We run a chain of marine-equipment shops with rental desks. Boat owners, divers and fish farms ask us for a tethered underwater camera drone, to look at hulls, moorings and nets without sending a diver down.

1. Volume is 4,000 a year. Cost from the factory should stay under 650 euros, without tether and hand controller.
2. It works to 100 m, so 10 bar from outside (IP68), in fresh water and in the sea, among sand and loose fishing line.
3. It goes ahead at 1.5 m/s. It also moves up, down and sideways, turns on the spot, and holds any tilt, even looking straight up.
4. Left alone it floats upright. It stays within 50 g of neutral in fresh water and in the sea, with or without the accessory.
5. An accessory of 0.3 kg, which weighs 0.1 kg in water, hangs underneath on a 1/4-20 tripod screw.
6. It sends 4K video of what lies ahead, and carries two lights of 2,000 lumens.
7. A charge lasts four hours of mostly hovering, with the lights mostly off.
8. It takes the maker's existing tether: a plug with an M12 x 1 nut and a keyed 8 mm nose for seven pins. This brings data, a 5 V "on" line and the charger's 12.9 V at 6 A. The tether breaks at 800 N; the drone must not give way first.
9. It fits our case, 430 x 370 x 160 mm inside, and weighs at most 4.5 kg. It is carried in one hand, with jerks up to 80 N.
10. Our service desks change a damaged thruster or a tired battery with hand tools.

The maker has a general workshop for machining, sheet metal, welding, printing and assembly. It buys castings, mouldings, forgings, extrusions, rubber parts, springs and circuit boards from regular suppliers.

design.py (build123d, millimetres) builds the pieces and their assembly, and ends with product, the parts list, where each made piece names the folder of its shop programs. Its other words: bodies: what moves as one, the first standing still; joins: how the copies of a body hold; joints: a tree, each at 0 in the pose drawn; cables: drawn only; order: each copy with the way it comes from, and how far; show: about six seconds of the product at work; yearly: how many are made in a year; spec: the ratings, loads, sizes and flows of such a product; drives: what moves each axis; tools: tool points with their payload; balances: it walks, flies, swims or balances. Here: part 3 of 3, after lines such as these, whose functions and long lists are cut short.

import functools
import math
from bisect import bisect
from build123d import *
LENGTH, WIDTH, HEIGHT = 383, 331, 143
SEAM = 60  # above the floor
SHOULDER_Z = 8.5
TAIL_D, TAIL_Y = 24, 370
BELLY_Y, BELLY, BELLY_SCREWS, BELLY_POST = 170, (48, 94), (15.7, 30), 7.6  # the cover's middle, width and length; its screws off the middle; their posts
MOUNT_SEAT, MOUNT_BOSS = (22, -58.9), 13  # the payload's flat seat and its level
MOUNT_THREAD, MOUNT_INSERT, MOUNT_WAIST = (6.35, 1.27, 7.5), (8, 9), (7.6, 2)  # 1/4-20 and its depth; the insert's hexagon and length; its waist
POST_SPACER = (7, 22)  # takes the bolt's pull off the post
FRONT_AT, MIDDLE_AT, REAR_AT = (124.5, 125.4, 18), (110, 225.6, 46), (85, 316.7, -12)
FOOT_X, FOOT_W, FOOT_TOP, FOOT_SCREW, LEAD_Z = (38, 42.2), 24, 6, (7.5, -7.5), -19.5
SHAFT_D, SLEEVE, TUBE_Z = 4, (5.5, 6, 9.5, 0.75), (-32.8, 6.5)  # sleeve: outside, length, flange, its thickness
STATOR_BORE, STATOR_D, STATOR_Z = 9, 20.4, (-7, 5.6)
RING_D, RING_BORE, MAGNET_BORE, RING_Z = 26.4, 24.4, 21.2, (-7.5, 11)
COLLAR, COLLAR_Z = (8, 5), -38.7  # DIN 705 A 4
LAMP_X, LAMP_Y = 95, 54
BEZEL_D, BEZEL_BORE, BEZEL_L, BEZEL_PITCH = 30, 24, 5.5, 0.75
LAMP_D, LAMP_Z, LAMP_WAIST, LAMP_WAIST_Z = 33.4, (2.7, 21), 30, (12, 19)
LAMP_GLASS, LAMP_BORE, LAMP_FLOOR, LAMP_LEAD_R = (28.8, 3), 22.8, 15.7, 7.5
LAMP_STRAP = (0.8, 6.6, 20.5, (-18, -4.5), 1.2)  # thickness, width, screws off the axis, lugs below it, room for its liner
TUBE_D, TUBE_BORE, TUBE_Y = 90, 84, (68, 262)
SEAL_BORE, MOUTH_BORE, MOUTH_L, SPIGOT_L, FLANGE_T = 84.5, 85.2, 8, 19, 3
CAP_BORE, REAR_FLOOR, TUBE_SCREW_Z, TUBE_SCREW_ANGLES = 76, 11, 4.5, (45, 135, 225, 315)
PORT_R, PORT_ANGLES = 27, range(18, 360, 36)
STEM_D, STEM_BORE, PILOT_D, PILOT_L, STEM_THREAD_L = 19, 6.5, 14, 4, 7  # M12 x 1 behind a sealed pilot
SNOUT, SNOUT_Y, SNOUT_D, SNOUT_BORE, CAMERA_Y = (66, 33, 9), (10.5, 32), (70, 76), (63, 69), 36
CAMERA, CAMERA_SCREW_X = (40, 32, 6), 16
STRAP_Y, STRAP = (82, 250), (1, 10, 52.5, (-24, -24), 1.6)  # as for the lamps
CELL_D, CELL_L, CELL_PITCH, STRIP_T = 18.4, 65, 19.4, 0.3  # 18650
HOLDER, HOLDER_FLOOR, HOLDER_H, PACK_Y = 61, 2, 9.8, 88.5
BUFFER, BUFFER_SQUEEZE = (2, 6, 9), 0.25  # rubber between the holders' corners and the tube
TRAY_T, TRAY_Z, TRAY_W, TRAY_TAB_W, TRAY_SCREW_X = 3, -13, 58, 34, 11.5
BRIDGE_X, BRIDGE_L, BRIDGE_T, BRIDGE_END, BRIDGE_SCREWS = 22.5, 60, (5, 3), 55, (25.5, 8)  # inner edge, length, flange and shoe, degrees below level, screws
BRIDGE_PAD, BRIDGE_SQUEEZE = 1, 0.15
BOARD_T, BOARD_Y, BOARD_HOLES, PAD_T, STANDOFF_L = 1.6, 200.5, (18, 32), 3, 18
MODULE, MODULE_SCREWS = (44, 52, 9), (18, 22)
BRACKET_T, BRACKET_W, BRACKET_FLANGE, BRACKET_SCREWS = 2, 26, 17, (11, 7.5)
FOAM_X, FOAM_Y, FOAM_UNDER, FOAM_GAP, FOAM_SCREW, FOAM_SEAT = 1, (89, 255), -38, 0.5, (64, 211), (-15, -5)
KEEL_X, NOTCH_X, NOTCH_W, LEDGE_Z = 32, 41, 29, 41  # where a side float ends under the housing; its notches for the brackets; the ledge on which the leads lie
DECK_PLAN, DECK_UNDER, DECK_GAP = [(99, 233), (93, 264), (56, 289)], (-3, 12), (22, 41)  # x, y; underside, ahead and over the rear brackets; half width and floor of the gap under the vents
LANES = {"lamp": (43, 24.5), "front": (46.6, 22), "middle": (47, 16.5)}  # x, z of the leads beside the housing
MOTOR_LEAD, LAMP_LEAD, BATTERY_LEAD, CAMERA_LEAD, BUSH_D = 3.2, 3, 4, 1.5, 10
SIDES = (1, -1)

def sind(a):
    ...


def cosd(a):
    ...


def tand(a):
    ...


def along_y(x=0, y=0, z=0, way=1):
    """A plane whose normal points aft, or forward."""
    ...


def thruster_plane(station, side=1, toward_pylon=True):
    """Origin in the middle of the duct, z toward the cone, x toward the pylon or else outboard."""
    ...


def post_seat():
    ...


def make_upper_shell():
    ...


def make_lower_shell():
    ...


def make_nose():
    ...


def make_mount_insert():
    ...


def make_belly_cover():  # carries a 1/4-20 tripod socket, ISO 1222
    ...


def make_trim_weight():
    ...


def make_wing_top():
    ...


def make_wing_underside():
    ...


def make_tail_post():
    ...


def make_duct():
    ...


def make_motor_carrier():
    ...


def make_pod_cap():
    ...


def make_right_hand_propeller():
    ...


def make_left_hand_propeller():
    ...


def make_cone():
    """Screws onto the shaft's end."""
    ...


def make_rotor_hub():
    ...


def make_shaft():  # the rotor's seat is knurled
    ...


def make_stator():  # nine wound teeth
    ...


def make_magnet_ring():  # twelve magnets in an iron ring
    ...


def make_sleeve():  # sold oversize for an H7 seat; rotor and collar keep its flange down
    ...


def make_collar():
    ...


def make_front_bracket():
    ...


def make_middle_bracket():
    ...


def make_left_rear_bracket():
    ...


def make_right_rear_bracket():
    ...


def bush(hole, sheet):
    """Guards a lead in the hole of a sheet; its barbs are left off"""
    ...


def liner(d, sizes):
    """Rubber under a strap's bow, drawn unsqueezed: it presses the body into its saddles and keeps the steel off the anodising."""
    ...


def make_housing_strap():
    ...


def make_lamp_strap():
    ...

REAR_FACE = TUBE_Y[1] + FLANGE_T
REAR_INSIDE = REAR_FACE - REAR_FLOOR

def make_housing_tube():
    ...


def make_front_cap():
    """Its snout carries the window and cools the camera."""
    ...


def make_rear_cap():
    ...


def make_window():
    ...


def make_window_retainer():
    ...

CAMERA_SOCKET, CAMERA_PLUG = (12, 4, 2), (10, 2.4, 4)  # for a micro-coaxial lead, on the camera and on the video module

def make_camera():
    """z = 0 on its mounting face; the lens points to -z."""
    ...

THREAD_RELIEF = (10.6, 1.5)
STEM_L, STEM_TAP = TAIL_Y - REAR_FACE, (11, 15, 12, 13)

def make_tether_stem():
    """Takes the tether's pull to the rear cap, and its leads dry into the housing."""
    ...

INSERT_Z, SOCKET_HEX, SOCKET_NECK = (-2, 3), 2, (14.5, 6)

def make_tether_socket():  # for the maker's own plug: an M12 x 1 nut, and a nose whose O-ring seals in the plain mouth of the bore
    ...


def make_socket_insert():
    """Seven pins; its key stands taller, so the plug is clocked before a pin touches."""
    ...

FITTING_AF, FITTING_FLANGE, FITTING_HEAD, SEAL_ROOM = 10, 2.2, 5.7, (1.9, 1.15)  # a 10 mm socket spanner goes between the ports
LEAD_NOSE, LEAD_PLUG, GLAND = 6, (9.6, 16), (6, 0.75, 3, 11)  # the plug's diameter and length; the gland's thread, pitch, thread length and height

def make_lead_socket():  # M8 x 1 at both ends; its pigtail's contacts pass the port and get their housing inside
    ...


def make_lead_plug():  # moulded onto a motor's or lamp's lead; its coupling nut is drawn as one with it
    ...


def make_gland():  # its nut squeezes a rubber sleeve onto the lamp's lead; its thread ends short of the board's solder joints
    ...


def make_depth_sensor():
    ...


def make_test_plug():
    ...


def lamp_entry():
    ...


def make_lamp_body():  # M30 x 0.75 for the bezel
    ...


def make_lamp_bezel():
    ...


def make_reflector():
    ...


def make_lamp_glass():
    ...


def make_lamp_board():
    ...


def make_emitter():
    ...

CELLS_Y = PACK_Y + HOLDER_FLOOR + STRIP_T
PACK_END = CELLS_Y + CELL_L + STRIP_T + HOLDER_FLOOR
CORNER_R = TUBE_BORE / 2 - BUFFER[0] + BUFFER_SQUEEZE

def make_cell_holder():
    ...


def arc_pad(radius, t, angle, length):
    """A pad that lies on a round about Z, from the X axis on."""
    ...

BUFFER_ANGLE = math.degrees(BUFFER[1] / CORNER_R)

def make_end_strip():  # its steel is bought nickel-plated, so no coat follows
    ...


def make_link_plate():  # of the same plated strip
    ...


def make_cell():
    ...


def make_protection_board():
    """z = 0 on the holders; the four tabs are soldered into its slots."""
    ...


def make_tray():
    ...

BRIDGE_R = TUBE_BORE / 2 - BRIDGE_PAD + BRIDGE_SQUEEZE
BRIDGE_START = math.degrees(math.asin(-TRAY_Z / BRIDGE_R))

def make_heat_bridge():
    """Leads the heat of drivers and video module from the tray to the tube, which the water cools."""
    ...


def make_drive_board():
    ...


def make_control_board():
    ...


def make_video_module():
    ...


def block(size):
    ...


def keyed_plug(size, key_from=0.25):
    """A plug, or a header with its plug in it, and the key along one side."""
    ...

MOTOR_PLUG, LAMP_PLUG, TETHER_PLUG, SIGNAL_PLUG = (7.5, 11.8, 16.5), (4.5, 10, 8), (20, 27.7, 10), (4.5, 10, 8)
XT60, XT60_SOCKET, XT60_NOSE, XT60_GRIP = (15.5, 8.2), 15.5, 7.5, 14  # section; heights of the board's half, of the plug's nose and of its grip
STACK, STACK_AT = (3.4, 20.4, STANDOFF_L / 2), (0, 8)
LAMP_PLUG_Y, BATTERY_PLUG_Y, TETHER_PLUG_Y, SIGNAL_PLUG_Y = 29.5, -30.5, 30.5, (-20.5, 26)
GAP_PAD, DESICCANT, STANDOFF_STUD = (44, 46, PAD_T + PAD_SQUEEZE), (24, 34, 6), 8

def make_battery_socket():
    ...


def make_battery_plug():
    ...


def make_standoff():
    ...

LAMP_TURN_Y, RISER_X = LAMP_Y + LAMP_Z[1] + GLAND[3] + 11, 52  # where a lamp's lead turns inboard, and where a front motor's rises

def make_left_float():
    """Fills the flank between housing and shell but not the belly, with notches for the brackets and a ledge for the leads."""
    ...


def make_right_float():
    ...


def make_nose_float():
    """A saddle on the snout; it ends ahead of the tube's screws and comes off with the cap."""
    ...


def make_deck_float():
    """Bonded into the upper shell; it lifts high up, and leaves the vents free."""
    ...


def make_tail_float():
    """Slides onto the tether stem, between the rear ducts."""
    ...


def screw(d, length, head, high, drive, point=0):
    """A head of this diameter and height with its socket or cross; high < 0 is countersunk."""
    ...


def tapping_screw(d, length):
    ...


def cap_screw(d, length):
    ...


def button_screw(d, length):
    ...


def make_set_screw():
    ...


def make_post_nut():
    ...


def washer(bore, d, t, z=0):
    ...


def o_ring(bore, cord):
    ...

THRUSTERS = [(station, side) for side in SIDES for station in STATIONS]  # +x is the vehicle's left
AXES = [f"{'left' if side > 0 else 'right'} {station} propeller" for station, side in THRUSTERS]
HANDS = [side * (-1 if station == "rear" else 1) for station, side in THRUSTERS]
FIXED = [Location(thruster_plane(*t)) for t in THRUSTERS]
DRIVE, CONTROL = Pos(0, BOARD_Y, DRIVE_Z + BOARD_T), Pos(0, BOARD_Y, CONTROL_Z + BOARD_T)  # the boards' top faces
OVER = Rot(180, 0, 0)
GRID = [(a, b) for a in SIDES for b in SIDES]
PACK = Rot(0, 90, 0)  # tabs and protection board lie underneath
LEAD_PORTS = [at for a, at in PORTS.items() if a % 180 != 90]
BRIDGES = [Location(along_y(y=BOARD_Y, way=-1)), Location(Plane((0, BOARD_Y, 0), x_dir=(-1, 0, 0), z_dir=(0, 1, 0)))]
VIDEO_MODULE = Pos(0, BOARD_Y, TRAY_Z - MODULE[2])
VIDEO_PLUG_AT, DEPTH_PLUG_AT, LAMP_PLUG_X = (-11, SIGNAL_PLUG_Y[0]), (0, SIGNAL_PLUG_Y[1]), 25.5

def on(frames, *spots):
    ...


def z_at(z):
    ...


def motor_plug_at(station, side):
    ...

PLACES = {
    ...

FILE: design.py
    "Link plate": on([PACK], along_y(0, CELLS_Y, CELL_PITCH, -1), along_y(0, CELLS_Y + CELL_L, -CELL_PITCH)),
    "End strip": on([PACK], along_y(0, CELLS_Y, -CELL_PITCH, -1), along_y(0, CELLS_Y + CELL_L, CELL_PITCH)),
    "Protection board": [Pos(0, PACK_Y, -HOLDER / 2) * Rot(0, 180, 0)],
    "Pack spacer": [Location(along_y(side * CELL_PITCH / 2, PACK_Y + HOLDER_H, CELL_PITCH / 2)) for side in SIDES],
    "Battery screw": [Location(along_y(side * CELL_PITCH / 2, PACK_Y, CELL_PITCH / 2, -1)) for side in SIDES],
    "Gap pad": [Pos(0, BOARD_Y + 2, TRAY_Z + TRAY_T)],
    "Spacer": [Pos(a * BOARD_HOLES[0], BOARD_Y + b * BOARD_HOLES[1], TRAY_Z + TRAY_T) for a, b in GRID],
    "Drive board": [DRIVE * z_at(-BOARD_T)], "Control board": [CONTROL * z_at(-BOARD_T)],
    "Standoff": [DRIVE * Pos(a * BOARD_HOLES[0], b * BOARD_HOLES[1], 0) for a, b in GRID],
    "Board screw": [CONTROL * Pos(a * BOARD_HOLES[0], b * BOARD_HOLES[1], 0) for a, b in GRID],
    "Motor plug": [DRIVE * Pos(*motor_plug_at(*t)) * Rot(0, 0, 90 - 90 * t[1]) for t in THRUSTERS],
    "Lamp plug": [DRIVE * Pos(side * LAMP_PLUG_X, LAMP_PLUG_Y) * Rot(0, 0, 90 - 90 * side) for side in SIDES],
    "Battery socket": [DRIVE * Pos(0, BATTERY_PLUG_Y)], "Battery plug": [DRIVE * Pos(0, BATTERY_PLUG_Y, XT60_SOCKET)], "Tether plug": [DRIVE * Pos(0, TETHER_PLUG_Y) * Rot(0, 0, -90)],
    "Stack header": [DRIVE * Pos(*STACK_AT)], "Stack socket": [DRIVE * Pos(*STACK_AT, STACK[2])],
    "Signal plug": [CONTROL * Pos(*at) * Rot(0, 0, 90) for at in (VIDEO_PLUG_AT, DEPTH_PLUG_AT)],
    "Video module": [VIDEO_MODULE],
    "Module screw": [Pos(a * MODULE_SCREWS[0], BOARD_Y + b * MODULE_SCREWS[1], TRAY_Z - MODULE[2]) * OVER for a, b in GRID],
    "Desiccant": [Pos(0, BOARD_Y, TRAY_Z - MODULE[2]) * OVER],
}


def copies(name, piece):
    return [piece.moved(z_at(SEAM) * at) for at in PLACES[name]]


if __name__ == "__main__":
    assembly = Compound(children=[
        *copies("Upper shell", make_upper_shell()),  # Upper shell
        *copies("Lower shell", make_lower_shell()),  # Lower shell
        *copies("Nose", make_nose()),  # Nose
        *copies("Belly cover", make_belly_cover()),  # Belly cover
        *copies("Left float", make_left_float()),  # Left float
        *copies("Right float", make_right_float()),  # Right float
        *copies("Nose float", make_nose_float()),  # Nose float
        *copies("Deck float", make_deck_float()),  # Deck float
        *copies("Tail float", make_tail_float()),  # Tail float
        *copies("Trim weight", make_trim_weight()),  # Trim weight
        *copies("Wing top", make_wing_top()),  # Wing top
        *copies("Wing underside", make_wing_underside()),  # Wing underside
        *copies("Tail post", make_tail_post()),  # Tail post
        *copies("Post spacer", washer(4.3, *POST_SPACER)),  # Post spacer
        *copies("Post bolt", button_screw(4, 40)),  # Post bolt
        *copies("Post washer", washer(4.3, 12, 1)),  # Post washer
        *copies("Post nut", make_post_nut()),  # Post nut
        *copies("Wing screw", tapping_screw(2.2, 6.5)),  # Wing screw
        *copies("Shell screw", tapping_screw(2.9, 9.5)),  # Shell screw
        *copies("Shoulder screw", tapping_screw(2.9, 13)),  # Shoulder screw
        *copies("Chin screw", tapping_screw(2.2, 6.5)),  # Chin screw
        *copies("Belly screw", button_screw(3, 6)),  # Belly screw
        *copies("Belly insert", washer(3, 4, 4, -4)),  # Belly insert
        *copies("Mount insert", make_mount_insert()),  # Mount insert
        *copies("Duct", make_duct()),  # Duct
        *copies("Motor carrier", make_motor_carrier()),  # Motor carrier
        *copies("Pod cap", make_pod_cap()),  # Pod cap
        *copies("Stator", make_stator()),  # Stator
        *copies("Sleeve bearing", make_sleeve()),  # Sleeve bearing
        *copies("Duct screw", screw(2, 8, 4, -1, 0, True)),  # Duct screw
        *copies("Pod screw", tapping_screw(2.2, 9.5)),  # Pod screw
        *copies("Foot insert", washer(3, 4, 4, -4)),  # Foot insert
        *copies("Foot screw", button_screw(3, 6)),  # Foot screw
        *copies("Shaft", make_shaft()),  # Shaft
        *copies("Rotor hub", make_rotor_hub()),  # Rotor hub
        *copies("Magnet ring", make_magnet_ring()),  # Magnet ring
        *copies("Cone", make_cone()),  # Cone
        *copies("Right-hand propeller", make_right_hand_propeller()),  # Right-hand propeller
        *copies("Left-hand propeller", make_left_hand_propeller()),  # Left-hand propeller
        *copies("Propeller screw", cap_screw(2, 5)),  # Propeller screw
        *copies("Cone insert", washer(3, 4, 4, -4)),  # Cone insert
        *copies("Collar", make_collar()),  # Collar
        *copies("Collar screw", make_set_screw()),  # Collar screw
        *copies("Front bracket", make_front_bracket()),  # Front bracket
        *copies("Middle bracket", make_middle_bracket()),  # Middle bracket
        *copies("Left rear bracket", make_left_rear_bracket()),  # Left rear bracket
        *copies("Right rear bracket", make_right_rear_bracket()),  # Right rear bracket
        *copies("Lead bush", bush(BUSH_D, BRACKET_T)),  # Lead bush
        *copies("Bracket screw", tapping_screw(2.9, 9.5)),  # Bracket screw
        *copies("Housing tube", make_housing_tube()),  # Housing tube
        *copies("Front cap", make_front_cap()),  # Front cap
        *copies("Rear cap", make_rear_cap()),  # Rear cap
        *copies("Cap seal", o_ring(81, 2)),  # Cap seal
        *copies("Tube screw", screw(3, 6, 6.72, -1.86, 2)),  # Tube screw
        *copies("Window", make_window()),  # Window
        *copies("Window retainer", make_window_retainer()),  # Window retainer
        *copies("Window seal", o_ring(23, 1.5)),  # Window seal
        *copies("Retainer screw", screw(2, 6, 4, 1.6, 0)),  # Retainer screw
        *copies("Camera", make_camera()),  # Camera
        *copies("Camera screw", cap_screw(3, 12)),  # Camera screw
        *copies("Camera plug", keyed_plug(CAMERA_PLUG, 0)),  # Camera plug
        *copies("Lead socket", make_lead_socket()),  # Lead socket
        *copies("Lead plug", make_lead_plug()),  # Lead plug
        *copies("Depth sensor", make_depth_sensor()),  # Depth sensor
        *copies("Test plug", make_test_plug()),  # Test plug
        *copies("Port seal", o_ring(8, 1.5)),  # Port seal
        *copies("Tether stem", make_tether_stem()),  # Tether stem
        *copies("Tether socket", make_tether_socket()),  # Tether socket
        *copies("Socket insert", make_socket_insert()),  # Socket insert
        *copies("Stem seal", o_ring(11.5, 1.5)),  # Stem seal

        *copies("Housing liner", liner(TUBE_D, STRAP)),  # Housing liner
        *copies("Housing strap", make_housing_strap()),  # Housing strap
        *copies("Strap screw", tapping_screw(2.9, 9.5)),  # Strap screw
        *copies("Float spacer", washer(3.2, 5, FOAM_SEAT[1] - FOAM_SEAT[0])),  # Float spacer
        *copies("Float washer", washer(3.2, 9, 0.8)),  # Float washer
        *copies("Float screw", tapping_screw(2.9, 19)),  # Float screw
        *copies("Lamp body", make_lamp_body()),  # Lamp body
        *copies("Lamp bezel", make_lamp_bezel()),  # Lamp bezel
        *copies("Reflector", make_reflector()),  # Reflector
        *copies("Lamp glass", make_lamp_glass()),  # Lamp glass
        *copies("Lamp seal", o_ring(25, 1.5)),  # Lamp seal
        *copies("Lamp board", make_lamp_board()),  # Lamp board
        *copies("Emitter", make_emitter()),  # Emitter
        *copies("Gland", make_gland()),  # Gland
        *copies("Gland seal", o_ring(6, 1.5)),  # Gland seal
        *copies("Lamp liner", liner(LAMP_WAIST, LAMP_STRAP)),  # Lamp liner
        *copies("Lamp strap", make_lamp_strap()),  # Lamp strap
        *copies("Lamp screw", tapping_screw(2.2, 6.5)),  # Lamp screw
        *copies("Tray", make_tray()),  # Tray
        *copies("Tray bush", bush(STEM_BORE, TRAY_T)),  # Tray bush
        *copies("Tray screw", cap_screw(3, 8)),  # Tray screw
        *copies("Heat bridge", make_heat_bridge()),  # Heat bridge
        *copies("Bridge pad", arc_pad(BRIDGE_R, BRIDGE_PAD, BRIDGE_END - BRIDGE_START, BRIDGE_L)),  # Bridge pad
        *copies("Bridge screw", button_screw(3, 8)),  # Bridge screw
        *copies("Cell", make_cell()),  # Cell
        *copies("Cell holder", make_cell_holder()),  # Cell holder
        *copies("Pack buffer", arc_pad(CORNER_R, BUFFER[0], BUFFER_ANGLE, BUFFER[2])),  # Pack buffer
        *copies("Link plate", make_link_plate()),  # Link plate
        *copies("End strip", make_end_strip()),  # End strip
        *copies("Protection board", make_protection_board()),  # Protection board
        *copies("Pack spacer", washer(3.2, 6, PACK_END - PACK_Y - 2 * HOLDER_H)),  # Pack spacer
        *copies("Battery screw", cap_screw(3, 75)),  # Battery screw
        *copies("Gap pad", block(GAP_PAD)),  # Gap pad
        *copies("Spacer", washer(3.2, 6, PAD_T)),  # Spacer
        *copies("Drive board", make_drive_board()),  # Drive board
        *copies("Control board", make_control_board()),  # Control board
        *copies("Standoff", make_standoff()),  # Standoff
        *copies("Board screw", button_screw(3, 6)),  # Board screw
        *copies("Motor plug", keyed_plug(MOTOR_PLUG)),  # Motor plug
        *copies("Lamp plug", keyed_plug(LAMP_PLUG)),  # Lamp plug
        *copies("Battery socket", make_battery_socket()),  # Battery socket
        *copies("Battery plug", make_battery_plug()),  # Battery plug
        *copies("Tether plug", keyed_plug(TETHER_PLUG)),  # Tether plug
        *copies("Stack header", block(STACK)),  # Stack header
        *copies("Stack socket", block(STACK)),  # Stack socket
        *copies("Signal plug", keyed_plug(SIGNAL_PLUG)),  # Signal plug
        *copies("Video module", make_video_module()),  # Video module
        *copies("Module screw", button_screw(3, 12)),  # Module screw
        *copies("Desiccant", block(DESICCANT)),  # Desiccant
    ])

# ---------------------------------------------------------------- cables


def lead(d, *corners, finish="black rubber"):
    """A cable from corner to corner, bent at a little over three diameters."""
    corners, radius = [Vector(c) for c in corners], 3.2 * d
    spots = [(corners[0], (corners[1] - corners[0]).normalized())]
    for before, corner, after in zip(corners, corners[1:], corners[2:]):
        into, out = (corner - before).normalized(), (after - corner).normalized()
        half = into.get_angle(out) / 2
        if half > 0.5:
            middle = corner + (out - into).normalized() * (radius / cosd(half) - radius)
            spots += [(corner - into * radius * tand(half), into), *[(middle, (into + out).normalized())] * (half > 20), (corner + out * radius * tand(half), out)]
    spots.append((corners[-1], (corners[-1] - corners[-2]).normalized()))
    return {"d": d, "finish": finish, "through": [["hull", rounded(at + Vector(0, 0, SEAM)), rounded(way)] for at, way in spots]}


def rounded(vector):
    return [round(v, 3) for v in vector]


def port_at(angle, side, y):
    return side * PORT_R * cosd(angle), y, PORT_R * sind(angle)


PLUG_END = REAR_FACE + FITTING_HEAD + LEAD_PLUG[1]
TURN_Y, INSIDE_Y = PLUG_END + 10.5, REAR_INSIDE - 10.5  # where the leads turn behind and ahead of the rear cap
PORT_OF = {"lamp": 54, "front": 18, "middle": -18, "rear": -54}


def along_housing(name, side, y):
    """From y along the float's ledge, down to its lane, and round into its plug."""
    (x, z), ledge = LANES[name], LEDGE_Z + MOTOR_LEAD / 2
    start = [(y, z)] if name == "middle" else [(y, ledge), (MIDDLE_AT[1] + LEAD_Z, ledge), (DECK_PLAN[0][1] - 4, z)]
    return [*((side * x, y, z) for y, z in (*start, (TURN_Y, z))), port_at(PORT_OF[name], side, TURN_Y), port_at(PORT_OF[name], side, PLUG_END)]


def motor_lead(station, side):
    """From the stator through the pylon to its plug on the rear cap."""
    thruster, r = thruster_plane(station, side), (STATOR_BORE + RING_D) / 4
    way = [thruster.from_local_coords(p) for p in ((r, 0, STATOR_Z[0]), (r, 0, LEAD_Z - 3), (FOOT_X[1] + 13, 0, LEAD_Z + 1))]
    if station == "rear":  # it crosses under the stem to the other side
        cross = TURN_Y + 2.5 - 2.5 * side
        way += [(side * 30, REAR_FACE + 15, -31), (side * 16, cross, -31), port_at(PORT_OF[station], -side, cross), port_at(PORT_OF[station], -side, PLUG_END)]
    else:
        way += [*((side * RISER_X, way[-1].Y, z) for z in (-8, 18) if station == "front"), *along_housing(station, side, way[-1].Y)]
    return lead(MOTOR_LEAD, *way)


def motor_pigtail(station, side):
    """From a socket in the rear cap to the drive board."""
    x, y = motor_plug_at(station, side)
    way = {"front": [(25, INSIDE_Y - 6, 27.5)], "middle": [(31, INSIDE_Y - 2, 24.5)], "rear": [(35.5, INSIDE_Y - 4, -12), (35.5, INSIDE_Y - 4, 21.5)]}[station]
    ends = (x, BOARD_Y + y, way[-1][2]), (x, BOARD_Y + y, DRIVE.position.Z + MOTOR_PLUG[2])
    return lead(MOTOR_LEAD, *(port_at(PORT_OF[station], side, y) for y in (REAR_INSIDE, INSIDE_Y)), *((side * x, y, z) for x, y, z in way), *ends)


def lamp_leads(side):
    """From the lamp's board through its gland to its plug, and from that socket to the drive board."""
    start, plug = side * (LAMP_X - LAMP_LEAD_R), (side * LAMP_PLUG_X, BOARD_Y + LAMP_PLUG_Y)
    return [lead(LAMP_LEAD, (start, LAMP_Y + LAMP_FLOOR, SHOULDER_Z), (start, LAMP_TURN_Y, SHOULDER_Z), *along_housing("lamp", side, LAMP_TURN_Y)),
            lead(LAMP_LEAD, *(port_at(PORT_OF["lamp"], side, y) for y in (REAR_INSIDE, INSIDE_Y)), (*plug, 17), (*plug, DRIVE.position.Z + LAMP_PLUG[2]))]


def camera_lead():
    """Past the battery and through a coil in the front cap, which lets either end of the housing come 200 out."""
    (x, y, z), beside = (PLACES["Camera plug"][1] * z_at(CAMERA_PLUG[2])).position, HOLDER / 2 + 1.2
    coil = [(22 * cosd(45 * k - 20), PACK_Y - 12 - 1.8 * k, 22 * sind(45 * k - 20)) for k in range(13)]
    back = CAMERA_Y + CAMERA[2] + CAMERA_PLUG[2]
    return lead(CAMERA_LEAD, (x, y, z), (x, y - 5, z), (beside, y - 5, z), (beside, PACK_Y - 6, z), *coil, (0, back + 7, 0), (0, back, 0))


def inner_leads():
    module, module_z, plug_top = BOARD_Y - MODULE[1] / 2, TRAY_Z - MODULE[2] / 2, CONTROL.position.Z + SIGNAL_PLUG[2]
    video, depth, gap = Vector(*VIDEO_PLUG_AT) + Vector(0, BOARD_Y), BOARD_Y + DEPTH_PLUG_AT[1], PACK_END + 3.2
    beside, supply = (TRAY_TAB_W + BATTERY_LEAD) / 2 + 1, DRIVE.position.Z + XT60_SOCKET + XT60_GRIP - 3
    return [
        *(lead(BATTERY_LEAD, (side * beside, gap, -HOLDER / 2), (side * beside, gap, supply), (side * XT60[0] / 2, BOARD_Y + BATTERY_PLUG_Y - 1.5, supply), finish=colour) for side, colour in zip(SIDES, ("black rubber", "red rubber"))),
        lead(3, (0, TAIL_Y + INSERT_Z[0], 0), (0, REAR_INSIDE - TRAY_T - 2, 0), (0, BOARD_Y + TETHER_PLUG_Y + TETHER_PLUG[0] / 2, -2)),
        lead(1.2, (0, REAR_INSIDE, PORT_R), (0, depth, PORT_R), (0, depth, plug_top)),
        camera_lead(),
        lead(1.5, (video.X, module, module_z), (video.X, module - 6, module_z), (-30, gap + 1, module_z), (-30, gap + 1, 26), (video.X, video.Y, 28), (video.X, video.Y, plug_top)),
    ]


# ---------------------------------------------------------------- order of assembly


def named(name, *numbers):
    return [f"{name}-{n}" for n in numbers or range(1, len(PLACES[name]) + 1)]


def put(name, numbers=(), way=1, travel=30):
    """One step a copy; way is a direction, or 1 or -1 along the copy's own axis."""
    numbers = numbers or range(1, len(PLACES[name]) + 1)
    return [{"put": named(name, n), "from": rounded(Plane(PLACES[name][n - 1]).z_dir * way if way in SIDES else way), "travel": travel} for n in numbers]


def first(name, n=1):
    return [{"put": named(name, n)}]


def group(name, steps, way, travel):
    return [{"group": name, "steps": steps}, {"put": [f"@{name}"], "from": rounded(way), "travel": travel}]


def propeller_of(n):
    return "Right-hand propeller" if HANDS[n - 1] > 0 else "Left-hand propeller", [HANDS[:n].count(HANDS[n - 1])]


def thruster_steps(n):
    one, two, axis = [n], [2 * n - 1, 2 * n], Plane(FIXED[n - 1]).z_dir
    return [
        *first("Motor carrier", n), *put("Foot insert", two), *put("Stator", one), *put("Sleeve bearing", two),
        *group(f"rotor {n}", [*first("Rotor hub", n), *put("Shaft", one, -1), *put("Magnet ring", one, -1, 60)], axis, 60),
        *put("Collar", one, -1), *put("Collar screw", one), *put("Pod cap", one, -1), *put("Pod screw", one), *put("Duct", one, 1, 60), *put("Duct screw", two),
        *put(*propeller_of(n), 1, 50), *put("Propeller screw", two), *group(f"cone {n}", [*first("Cone", n), *put("Cone insert", one)], axis, 30),
    ]


def bracket_of(n):
    station, side = THRUSTERS[n - 1]
    return (f"{'Left' if side > 0 else 'Right'} rear bracket", [1]) if station == "rear" else (f"{station.title()} bracket", [SIDES.index(side) + 1])


def mount_steps(n):
    """A canted thruster drops in with its bracket on; a middle one is plugged from outside onto its bracket."""
    station, two, pylon = THRUSTERS[n - 1][0], [2 * n - 1, 2 * n], Plane(FIXED[n - 1]).x_dir
    if station == "middle":
        return [*put(*bracket_of(n), 1, 50), *put("Bracket screw", two), *group(f"thruster {n}", thruster_steps(n), -pylon, 70), *put("Foot screw", two)]
    steps = [*thruster_steps(n), *put(*bracket_of(n), pylon), *put("Foot screw", two), *(put("Lead bush", [n // 3]) if station == "rear" else [])]
    return [*group(f"thruster {n}", steps, UP if station == "rear" else DOWN, 130), *put("Bracket screw", two)]


def lamp_steps(n):
    board = group(f"lamp board {n}", [*first("Lamp board", n), *put("Emitter", [n])], AHEAD, 30)
    steps = [*first("Lamp body", n), *put("Gland seal", [n]), *put("Gland", [n]), *board, *(step for name in ("Lamp seal", "Reflector", "Lamp glass", "Lamp bezel") for step in put(name, [n], AHEAD))]
    return [*group(f"lamp {n}", steps, UP, 50), *put("Lamp liner", [n], UP, 50), *put("Lamp strap", [n], UP, 50), *put("Lamp screw", [2 * n - 1, 2 * n])]


def plug_steps():
    """The lower plugs first: each comes down beside the tail float's sleeve, and forward onto its socket."""
    plugs = sorted(enumerate(LEAD_PORTS, 1), key=lambda plug: plug[1].position.Z)
    return [{"put": named("Lead plug", n), "path": [[0, LEAD_NOSE + 1, 0], [round(math.copysign(PORT_R, at.position.X) - at.position.X, 1), 0, 0], [0, 0, 90]]} for n, at in plugs]


UP, DOWN, AHEAD, AFT = (0, 0, 1), (0, 0, -1), (0, -1, 0), (0, 1, 0)
BATTERY_STEPS = [
    *group("cells", [*first("Link plate"), *put("Cell", range(1, 7), AFT, 80), *put("Link plate", [2]), *put("End strip", [2]), *put("Cell", (7, 8, 9), AHEAD, 80), *put("End strip", [1])], UP, 80),
    *put("Cell holder", [2], -1), *put("Pack spacer", (), -1, 70), *put("Cell holder", [1], -1), *put("Protection board"),
    *(step for n, at in enumerate(PLACES["Pack buffer"], 1) for step in put("Pack buffer", [n], Plane(at).x_dir, 10)),
]
REAR_END_STEPS = [
    *first("Rear cap"), *put("Cap seal", [3, 4]), *put("Port seal"), *put("Lead socket"), *put("Depth sensor"), *put("Test plug"),
    *group("stem", [*first("Tether stem"), *put("Stem seal", [1], -1), *group("socket", [*first("Tether socket"), *put("Stem seal", [2], -1), *put("Socket insert")], AFT, 30)], AFT, 30),
    *put("Tray", (), AHEAD), *put("Tray screw"), *put("Tray bush"), *put("Video module", (), DOWN), *put("Module screw"), *put("Desiccant"), *put("Camera plug", [2], travel=5),
    *(step for n, at in enumerate(BRIDGES, 1) for step in (*put("Heat bridge", [n], Plane(at).x_dir), *put("Bridge screw", [2 * n - 1, 2 * n]), *put("Bridge pad", [n], Plane(at).x_dir))), *put("Gap pad"), *put("Spacer"),
    *group("drive board", [*first("Drive board"), *(step for name in ("Motor plug", "Lamp plug", "Battery socket", "Tether plug", "Stack header") for step in put(name))], UP, 60), *put("Standoff"),
    *group("control board", [*first("Control board"), *put("Signal plug"), *put("Stack socket", (), DOWN)], UP, 40), *put("Board screw"),
    *group("battery", BATTERY_STEPS, AHEAD, 30), *put("Battery screw", travel=90), *put("Battery plug"),
]
FRONT_END_STEPS = [
    *first("Front cap"), *put("Cap seal", [1, 2]), *put("Camera", travel=90), *put("Camera screw", travel=70),
    *put("Window seal", (), AHEAD), *put("Window", (), AHEAD), *put("Window retainer"), *put("Retainer screw"), *put("Camera plug", [1], travel=60),
]
HOUSING_STEPS = [
    *first("Housing tube"), *group("rear end", REAR_END_STEPS, AFT, 200), *group("front end", FRONT_END_STEPS, AHEAD, 40), *put("Tube screw"),
    *put("Left float", (), (1, 0, 0), 60), *put("Right float", (), (-1, 0, 0), 60), *put("Nose float", travel=50), *put("Tail float", (), AFT, 100),
]
UPPER_STEPS = [
    *first("Upper shell"), *put("Tail post"), *put("Post spacer"), *put("Wing underside", (), post_seat().z_dir), *put("Post bolt", travel=50), *put("Post washer"), *put("Post nut"), *put("Wing top"), *put("Wing screw", travel=12),
    *put("Deck float", (), DOWN, 60), *(step for n in (2, 5, 1, 4) for step in mount_steps(n)),
]
ORDER = [
    *first("Lower shell"), *put("Belly insert"), *mount_steps(3), *mount_steps(6), *group("housing", HOUSING_STEPS, UP, 130),
    *put("Housing liner"), *put("Housing strap", travel=90), *put("Strap screw", travel=80), *put("Float spacer", travel=80), *put("Float washer", travel=70), *put("Float screw", travel=90), *lamp_steps(1), *lamp_steps(2),
    {"group": "upper half", "steps": UPPER_STEPS}, *plug_steps(), {"put": ["@upper half"], "from": list(UP), "travel": 130},  # the leads are plugged in while it stands open
    *put("Nose", (), AHEAD, 90), *put("Shell screw", travel=50), *put("Shoulder screw", travel=50), *put("Chin screw"),
    *put("Trim weight", (), DOWN), *group("cover", [*first("Mount insert"), *put("Belly cover", (), UP)], DOWN, 30), *put("Belly screw"),
]

# ---------------------------------------------------------------- the product

GREEN, BLACK, ANODISED, STEEL = "#b6dc14 plastic", "#202022 plastic", "black anodised aluminium", "stainless steel"
# Thruster motor: 420 rpm a volt and 0.6 ohm, so 4.4 A rated and 7.9 A peak; rated torque at full speed takes 10.4 V with the driver
RATED, PEAK, RPM, RPM_A_VOLT = 0.1, 0.18, 3000, 420
MOTOR = f"frameless brushless outrunner motor 2012, {RPM_A_VOLT} rpm/V, 9 teeth and 12 magnets, potted in epoxy, 10.8 V 45 W"


def made(name, material, finish, **words):
    return {name: {"folder": name.lower().replace(" ", "_").replace("-", "_"), "material": material, "finish": finish, **words}}


def bought(name, what, finish=STEEL, **words):
    return {name: {"bought": what, "finish": finish, **words}}


def thread(male, d, pitch, start, end):
    return {"male": male, "d": d, "pitch": pitch, "from": rounded(start), "to": rounded(end)}


def axial(male, d, pitch, z0, z1):
    return thread(male, d, pitch, (0, 0, z0), (0, 0, z1))


def joined(how, ones, others):
    return [[a, b, how] for a, b in zip(ones, others * len(ones) if len(others) == 1 else others)]


def twice(names):
    return [name for name in names for _ in SIDES]


def rotor_body(n):
    name, (number,) = propeller_of(n)
    return [*named(name, number), *named("Propeller screw", 2 * n - 1, 2 * n), *(f"{piece}-{n}" for piece in ("Shaft", "Rotor hub", "Magnet ring", "Cone", "Cone insert", "Collar", "Collar screw"))]


def run(seconds, **turns):
    """Turns of each pair of propellers since the start, as (left, right); plus pushes the water past the cone, and the vehicle the other way."""
    move = {axis: -360 * hand * turns[station][side < 0] for axis, hand, (station, side) in zip(AXES, HANDS, THRUSTERS) if station in turns}
    return {"move": move, "seconds": seconds, "steady": True}


PORT_THREAD, SEALED_THREAD = [axial(True, 8, 1, 0, -REAR_FLOOR)], axial(True, 12, 1, -PILOT_L - THREAD_RELIEF[1], -PILOT_L - STEM_THREAD_L)
PIECES = [
    *(made(name, "PC-ABS", GREEN) for name in ("Upper shell", "Lower shell", "Belly cover", "Wing top", "Wing underside", "Tail post", "Duct")),
    *(made(name, "PC-ABS", BLACK) for name in ("Nose", "Pod cap", "Cone", "Cell holder")),
    *(made(name, "PBT-GF30", BLACK) for name in ("Motor carrier", "Right-hand propeller", "Left-hand propeller")),
    *(made(name, "foam", "#d8b88a plastic") for name in ("Left float", "Right float", "Nose float", "Deck float", "Tail float")),
    *(made(name, "stainless steel 316", STEEL) for name in ("Front bracket", "Middle bracket", "Left rear bracket", "Right rear bracket")), made("Window retainer", "aluminium 5052-H32", ANODISED),
    *(made(name, "aluminium 6061-T6", ANODISED) for name in ("Housing tube", "Front cap", "Rotor hub")),
    *(made(name, "stainless steel 316", STEEL) for name in ("Shaft", "Housing strap", "Lamp strap", "Trim weight")),
    *(made(name, "steel DC01", "nickel") for name in ("Link plate", "End strip")),
    *(made(name, "FR4", "green plastic") for name in ("Drive board", "Control board")),
    made("Lamp board", "FR4", "white plastic"), made("Tray", "aluminium 5052-H32", "aluminium"), made("Heat bridge", "aluminium 6063-T6", "aluminium"), made("Reflector", "aluminium 6061-T6", "polished aluminium"),
    made("Rear cap", "aluminium 6061-T6", ANODISED, threads=[axial(False, 12, 1, PILOT_L - FLANGE_T, REAR_FLOOR - FLANGE_T)]),
    made("Tether stem", "aluminium 6061-T6", ANODISED, threads=[SEALED_THREAD, axial(False, 12, 1, STEM_L - PILOT_L, STEM_L - STEM_TAP[3])]),
    made("Tether socket", "stainless steel 316", "chrome", threads=[SEALED_THREAD]),
    made("Lamp body", "aluminium 6061-T6", ANODISED, threads=[axial(False, BEZEL_D, BEZEL_PITCH, LAMP_Z[0], BEZEL_L), thread(False, *GLAND[:2], lamp_entry().origin, (LAMP_LEAD_R, 0, LAMP_FLOOR))]),
    made("Lamp bezel", "stainless steel 316", "chrome", threads=[axial(True, BEZEL_D, BEZEL_PITCH, LAMP_Z[0], BEZEL_L)]),
    bought("Stator", MOTOR, "copper", grams=24), bought("Magnet ring", MOTOR, "black paint", grams=22),
    bought("Sleeve bearing", "flanged polymer sleeve bearing 4 x 5.5 x 6 for use under water", "dark grey plastic", material="acetal (POM)", grams=0.15),
    bought("Collar", "shaft collar DIN 705 A 4, stainless A4", material="stainless steel 316", grams=1.4, threads=[thread(False, 2.5, 0.45, (COLLAR[0] / 2, 0, COLLAR[1] / 2), (SHAFT_D / 2, 0, COLLAR[1] / 2))]),
    bought("Collar screw", "ISO4026 M2.5x3"), bought("Propeller screw", "ISO4762 M2x5"), *(bought(name, "INSERT M3x4", material="stainless steel 316") for name in ("Foot insert", "Cone insert", "Belly insert")),
    bought("Mount insert", "blind hexagon mould-in insert 1/4-20 UNC x 9, stainless A4", material="stainless steel 316", threads=[axial(False, *MOUNT_THREAD[:2], 0, -MOUNT_THREAD[2])]),
    bought("Duct screw", "countersunk thread-forming screw for plastics 2 x 8, stainless A4", material="stainless steel 316", threads=[axial(True, 2, -0.9, -1, -8)]),
    bought("Pod screw", "TAPPING 2.2x9.5"), *(bought(name, "TAPPING 2.2x6.5") for name in ("Wing screw", "Chin screw", "Lamp screw")),
    *(bought(name, "TAPPING 2.9x9.5") for name in ("Shell screw", "Bracket screw", "Strap screw")), bought("Shoulder screw", "TAPPING 2.9x13"), bought("Float screw", "TAPPING 2.9x19"),
    bought("Float spacer", "spacer 3.2 x 5 x 10, stainless A4", material="stainless steel 316"), bought("Float washer", "washer ISO 7093 3.2 x 9, stainless A4", material="stainless steel 316"),
    bought("Post spacer", "spacer 4.3 x 7 x 22, stainless A4", material="stainless steel 316"), bought("Post bolt", "ISO7380 M4x40"), bought("Post washer", "washer ISO 7093 4.3 x 12, stainless A4", material="stainless steel 316"), bought("Post nut", "ISO10511 M4"),
    *(bought(name, "ISO7380 M3x6") for name in ("Foot screw", "Board screw", "Belly screw")), bought("Bridge screw", "ISO7380 M3x8"), bought("Module screw", "ISO7380 M3x12"), bought("Tube screw", "ISO10642 M3x6"), bought("Retainer screw", "ISO7045 M2x6"),
    bought("Camera screw", "ISO4762 M3x12"), bought("Tray screw", "ISO4762 M3x8"), bought("Battery screw", "ISO4762 M3x75"),
    *(bought(name, f"ORING {size}", "black rubber", material="rubber NBR") for name, size in (("Cap seal", "81x2"), ("Window seal", "23x1.5"), ("Lamp seal", "25x1.5"), ("Port seal", "8x1.5"), ("Gland seal", "6x1.5"), ("Stem seal", "11.5x1.5"))),
    bought("Window", "ground and toughened glass 52 x 28.5 x 4", "clear", material="glass", grams=14.5), bought("Lamp glass", "toughened glass disc 28.8 x 3", "clear", material="glass", grams=4.9),
    bought("Emitter", "white LED emitter 2000 lm 5500 K, 9 V 14 W", "#f4f020 plastic", grams=0.4),
    bought("Camera", "4K camera module, 1/2.3 inch, 166 degree lens, 3.3 V 0.8 W", "#14141c plastic", grams=26),
    bought("Video module", "video processor and tether modem module with 64 GB, 5 V 3.5 W", "aluminium", grams=32),
    bought("Lead socket", "underwater bulkhead socket M8 x 1 with pigtail, keyed, 4 poles, 8 A, 20 bar", ANODISED, material="aluminium 6061-T6", grams=3, threads=[*PORT_THREAD, axial(True, 8, 1, FITTING_HEAD, FITTING_HEAD + LEAD_NOSE)]),
    bought("Lead plug", "underwater cable plug with M8 x 1 coupling nut, keyed, 4 poles, 8 A, 20 bar", BLACK, material="PA6", grams=1.5, threads=[axial(False, 8, 1, 0.5, LEAD_NOSE)]),
    bought("Gland", "compression cable gland M6 x 0.75 for a 3 mm lead, 20 bar, anodised aluminium", ANODISED, material="aluminium 6061-T6", grams=2, threads=[axial(True, *GLAND[:2], 0, -GLAND[2])]),
    bought("Camera plug", "micro-coaxial plug, 20 poles, keyed", "nickel", grams=0.2),
    bought("Depth sensor", "depth and temperature sensor 30 bar, M8 x 1, 3.3 V", "red paint", material="aluminium 6061-T6", grams=4, threads=PORT_THREAD),
    bought("Test plug", "vacuum test plug M8 x 1, anodised aluminium", "blue paint", material="aluminium 6061-T6", grams=4, threads=PORT_THREAD),
    bought("Pack buffer", "EPDM pad 2 x 6 x 9, self-adhesive", "black rubber", material="rubber EPDM"), bought("Lead bush", "split cable bush for a 10 mm hole, nylon", BLACK, material="PA6"),
    bought("Housing liner", "ribbed EPDM strip 2 x 10, self-adhesive", "black rubber", material="rubber EPDM"), bought("Lamp liner", "ribbed EPDM strip 1.5 x 6.6, self-adhesive", "black rubber", material="rubber EPDM"),
    bought("Tray bush", "cable bush for a 6.5 mm hole, nylon", BLACK, material="PA6"), bought("Socket insert", "potted seven-pin connector insert, keyed, 8 mm, 6 A, 20 bar", BLACK, grams=1),
    bought("Cell", "lithium-ion cell 18650, 3.6 V 3 Ah 20 A, in a sleeved steel can", "nickel", material="steel DC01", grams=46), bought("Protection board", "3S lithium-ion protection board 60 A with balancer and thermistor", "blue plastic", material="FR4", grams=18),
    bought("Gap pad", "soft thermal gap pad 3.5 mm, Shore 00 30, 3 W/mK", "#8fa8c8 rubber", material="silicone", grams=19), bought("Bridge pad", "soft thermal gap pad 1 mm with a slip face, 3 W/mK", "#8fa8c8 rubber", material="silicone", grams=4), bought("Desiccant", "silica gel sachet 3 g", "white plastic", grams=3),
    bought("Spacer", "spacer 3.2 x 6 x 3, nylon", "white plastic", material="PA6"), bought("Pack spacer", "spacer 3.2 x 6 x 50, nylon", "white plastic", material="PA6"),
    bought("Standoff", "hexagon standoff M3 x 18, male and female", "brass", material="brass C360", threads=[axial(True, 3, 0.5, 0, -STANDOFF_STUD), axial(False, 3, 0.5, STANDOFF_L, STANDOFF_L - 7)]),
    bought("Motor plug", "JST VH connector, 3 poles, 10 A, header and plug", "white plastic", grams=1.6), bought("Lamp plug", "JST PH connector, 4 poles, 2 A, header and plug", "white plastic", grams=0.5),
    bought("Battery socket", "XT60 connector, upright board half, 2 poles, 60 A peak", "yellow plastic", grams=3.5), bought("Battery plug", "XT60 connector, cable half with side-entry cap, 2 poles, 60 A peak", "yellow plastic", grams=4),
    bought("Tether plug", "JST VH connector, 7 poles, 10 A each, side-entry header and plug", "white plastic", grams=3.7),
    bought("Signal plug", "JST GH connector, 6 poles, header and plug", "white plastic", grams=0.4),
    bought("Stack header", "board-to-board pin header 2 x 16, pitch 1.27", BLACK, grams=1.2), bought("Stack socket", "board-to-board socket 2 x 16, pitch 1.27", BLACK, grams=1.2),
]

product = {
    "name": "Underwater camera drone",
    "yearly": 4000,
    "pieces": {name: words for piece in PIECES for name, words in piece.items()},
    "bodies": {"hull": named("Lower shell"), **{axis: rotor_body(n) for n, axis in enumerate(AXES, 1)}},
    "joins": [
        *joined("press", named("Sleeve bearing"), twice(named("Motor carrier"))), *joined("press", named("Shaft"), named("Rotor hub")),
        *joined("press", named("Foot insert"), twice(named("Motor carrier"))), *joined("press", named("Cone insert"), named("Cone")),  # knurled inserts, set with heat
        *joined("press", named("Belly insert"), named("Lower shell")), ["Belly cover-1", "Mount insert-1", "overmould"],
        ["Battery plug-1", "Battery socket-1", "press"], *joined("press", named("Camera plug"), ["Camera-1", "Video module-1"]),  # their contacts grip
        *joined("press", named("Lead bush"), ["Left rear bracket-1", "Right rear bracket-1"]), ["Tray bush-1", "Tray-1", "press"],  # they snap in behind their barbs
        *joined("glue", named("Stator"), named("Motor carrier")), *joined("glue", named("Magnet ring"), named("Rotor hub")), ["Tail post-1", "Wing underside-1", "glue"],
        *joined("glue", named("Lamp board"), named("Lamp body")), *joined("glue", named("Reflector"), named("Lamp body")),  # heat-conducting epoxy
        *joined("glue", named("Socket insert"), named("Tether socket")), ["Deck float-1", "Upper shell-1", "glue"],
        *joined("glue", named("Cell holder"), named("Protection board")), *joined("glue", named("Nose float"), named("Front cap")), *joined("glue", named("Tail float"), named("Tether stem")),
        *joined("glue", named("Desiccant"), named("Video module")), *joined("glue", named("Housing liner"), named("Housing tube")), *joined("glue", named("Lamp liner"), named("Lamp body")),  # adhesive tape
        *joined("glue", named("Pack buffer"), twice(twice(named("Cell holder")))), *joined("glue", named("Bridge pad"), named("Heat bridge")),  # self-adhesive
        # Thread lock that spares plastics and lets go to a hand tool, on what runs both ways, shakes, or is turned by the tether's nut
        *joined("glue", named("Cone insert"), named("Shaft")), *joined("glue", named("Propeller screw"), twice(named("Rotor hub"))), *joined("glue", named("Collar screw"), named("Collar")),
        *joined("glue", named("Foot screw"), named("Foot insert")), *joined("glue", named("Lamp bezel"), named("Lamp body")), ["Tether stem-1", "Rear cap-1", "glue"], ["Tether socket-1", "Tether stem-1", "glue"],
        *joined("solder", named("Emitter"), named("Lamp board")), *joined("solder", named("Signal plug") + named("Stack socket"), named("Control board")),
        *(join for name in ("Motor plug", "Lamp plug", "Battery socket", "Tether plug", "Stack header") for join in joined("solder", named(name), named("Drive board"))),
        *joined("solder", named("Link plate") + named("End strip"), named("Protection board")),
        # Spot welds: the pack is changed as a whole
        *joined("weld", named("Cell", *range(1, 7)), named("Link plate", 1)), *joined("weld", named("Cell", *range(4, 10)), named("Link plate", 2)),
        *joined("weld", named("Cell", 7, 8, 9), named("End strip", 1)), *joined("weld", named("Cell", 1, 2, 3), named("End strip", 2)),
    ],
    "joints": [{"name": axis, "type": "hinge", "on": "hull", "moves": axis, "at": rounded((z_at(SEAM) * at).position), "axis": list(Plane(at).z_dir)} for axis, at in zip(AXES, FIXED)],
    "drives": [{"joint": axis, "by": [f"Stator-{n}", f"Magnet ring-{n}"], "rated": RATED, "peak": PEAK, "speed": 6 * RPM, "brake": False} for n, axis in enumerate(AXES, 1)],
    "tools": [{"on": "Mount insert-1", "at": [0, BELLY_Y, round(SEAM + MOUNT_SEAT[1], 1)], "payload_kg": 0.3}],  # an action camera on a tripod screw, 0.1 kg in water; an estimate
    "balances": True,  # it swims: it floats upright by itself, and the controller and thrusters hold depth and any other attitude
    # Supply: nine 18650 cells, 3S3P, 10.8 V 9 Ah, through the 60 A protection board and the battery plug to the drive board.
    # VM, 9 to 12.6 V, 30 A rated and 51 A peak, behind the 60 A fuse, the main switch and the shunt: six sensorless motor drivers (MCT8316A), each to its stator by pigtail, socket, plug and
    #   a three-core lead, 4.4 A and 7.9 A peak; two lamp drivers (AL8860), each 1.5 A to its emitter by a four-core lead, whose other pair reads the lamp's thermistor.
    # 5 V, 1.5 A, from the drive board's converter, through the stack header: control board, and the video module by its signal lead.
    # 3.3 V, 0.3 A, from the control board's regulator: controller, inertial sensor, compass, and the depth sensor by its lead; the camera takes its own from the video module.
    # The controller sets up each motor driver and reads its speed and faults over a data line of its own; it measures VM and the pack's current, shows the charge,
    #   holds the thrust within what the pack bears, and dims a lamp that passes 60 C.
    # Stop: the main switch is on only while the hand controller feeds 5 V to the tether's switch core, so its button, a pulled plug, a cut tether or water between the pins cuts VM;
    #   the controller's DRVOFF line locks the motors.
    # The tether lead also brings the data pair, and the charger's 12.9 V and 6 A over two poles each way, through a diode and the fuse to the pack.
    # The motors have no brake or encoder. Motors and lamps are cooled by the water.
    # Lifted out of their lanes, the front and middle motor leads let the upper half stand 80 open, where their plugs are done up.
    "cables": [*(make(*t) for t in THRUSTERS for make in (motor_lead, motor_pigtail)), *(cable for side in SIDES for cable in lamp_leads(side)), *inner_leads()],
    "order": ORDER,
    "show": [
        {"light": True, "seconds": 0.6},
        run(1.4, front=(2, 2), rear=(2, 2)),  # dive
        run(1.6, front=(1, 1), middle=(3, 3), rear=(3, 3)),  # ahead, with the canted pairs holding the nose up
        run(1.2, front=(3, -1), middle=(3.5, 3.5), rear=(1, 5)),  # sideways
        run(1.2, front=(2, -2), middle=(5, 2), rear=(0, 4)),  # turn while rising
    ],
    "spec": {
        "size": [WIDTH, LENGTH, HEIGHT], "grams": 3900, "volts": 10.8, "watts": 305, "ip": 68, "run_hours": 4, "mates": [["Tether socket-1", "M12x1"], ["Mount insert-1", "1/4-20"]],
        "loads": [
            {"in": "Housing tube-1", "bar": 10},  # at 100 m the water presses from outside
            {"on": "Wing underside-1", "newtons": 80, "way": list(UP)},  # carried by its handle, with a jerk
            {"on": "Tether socket-1", "newtons": 800, "way": list(AFT)},  # the tether's breaking load
        ],
    },
}
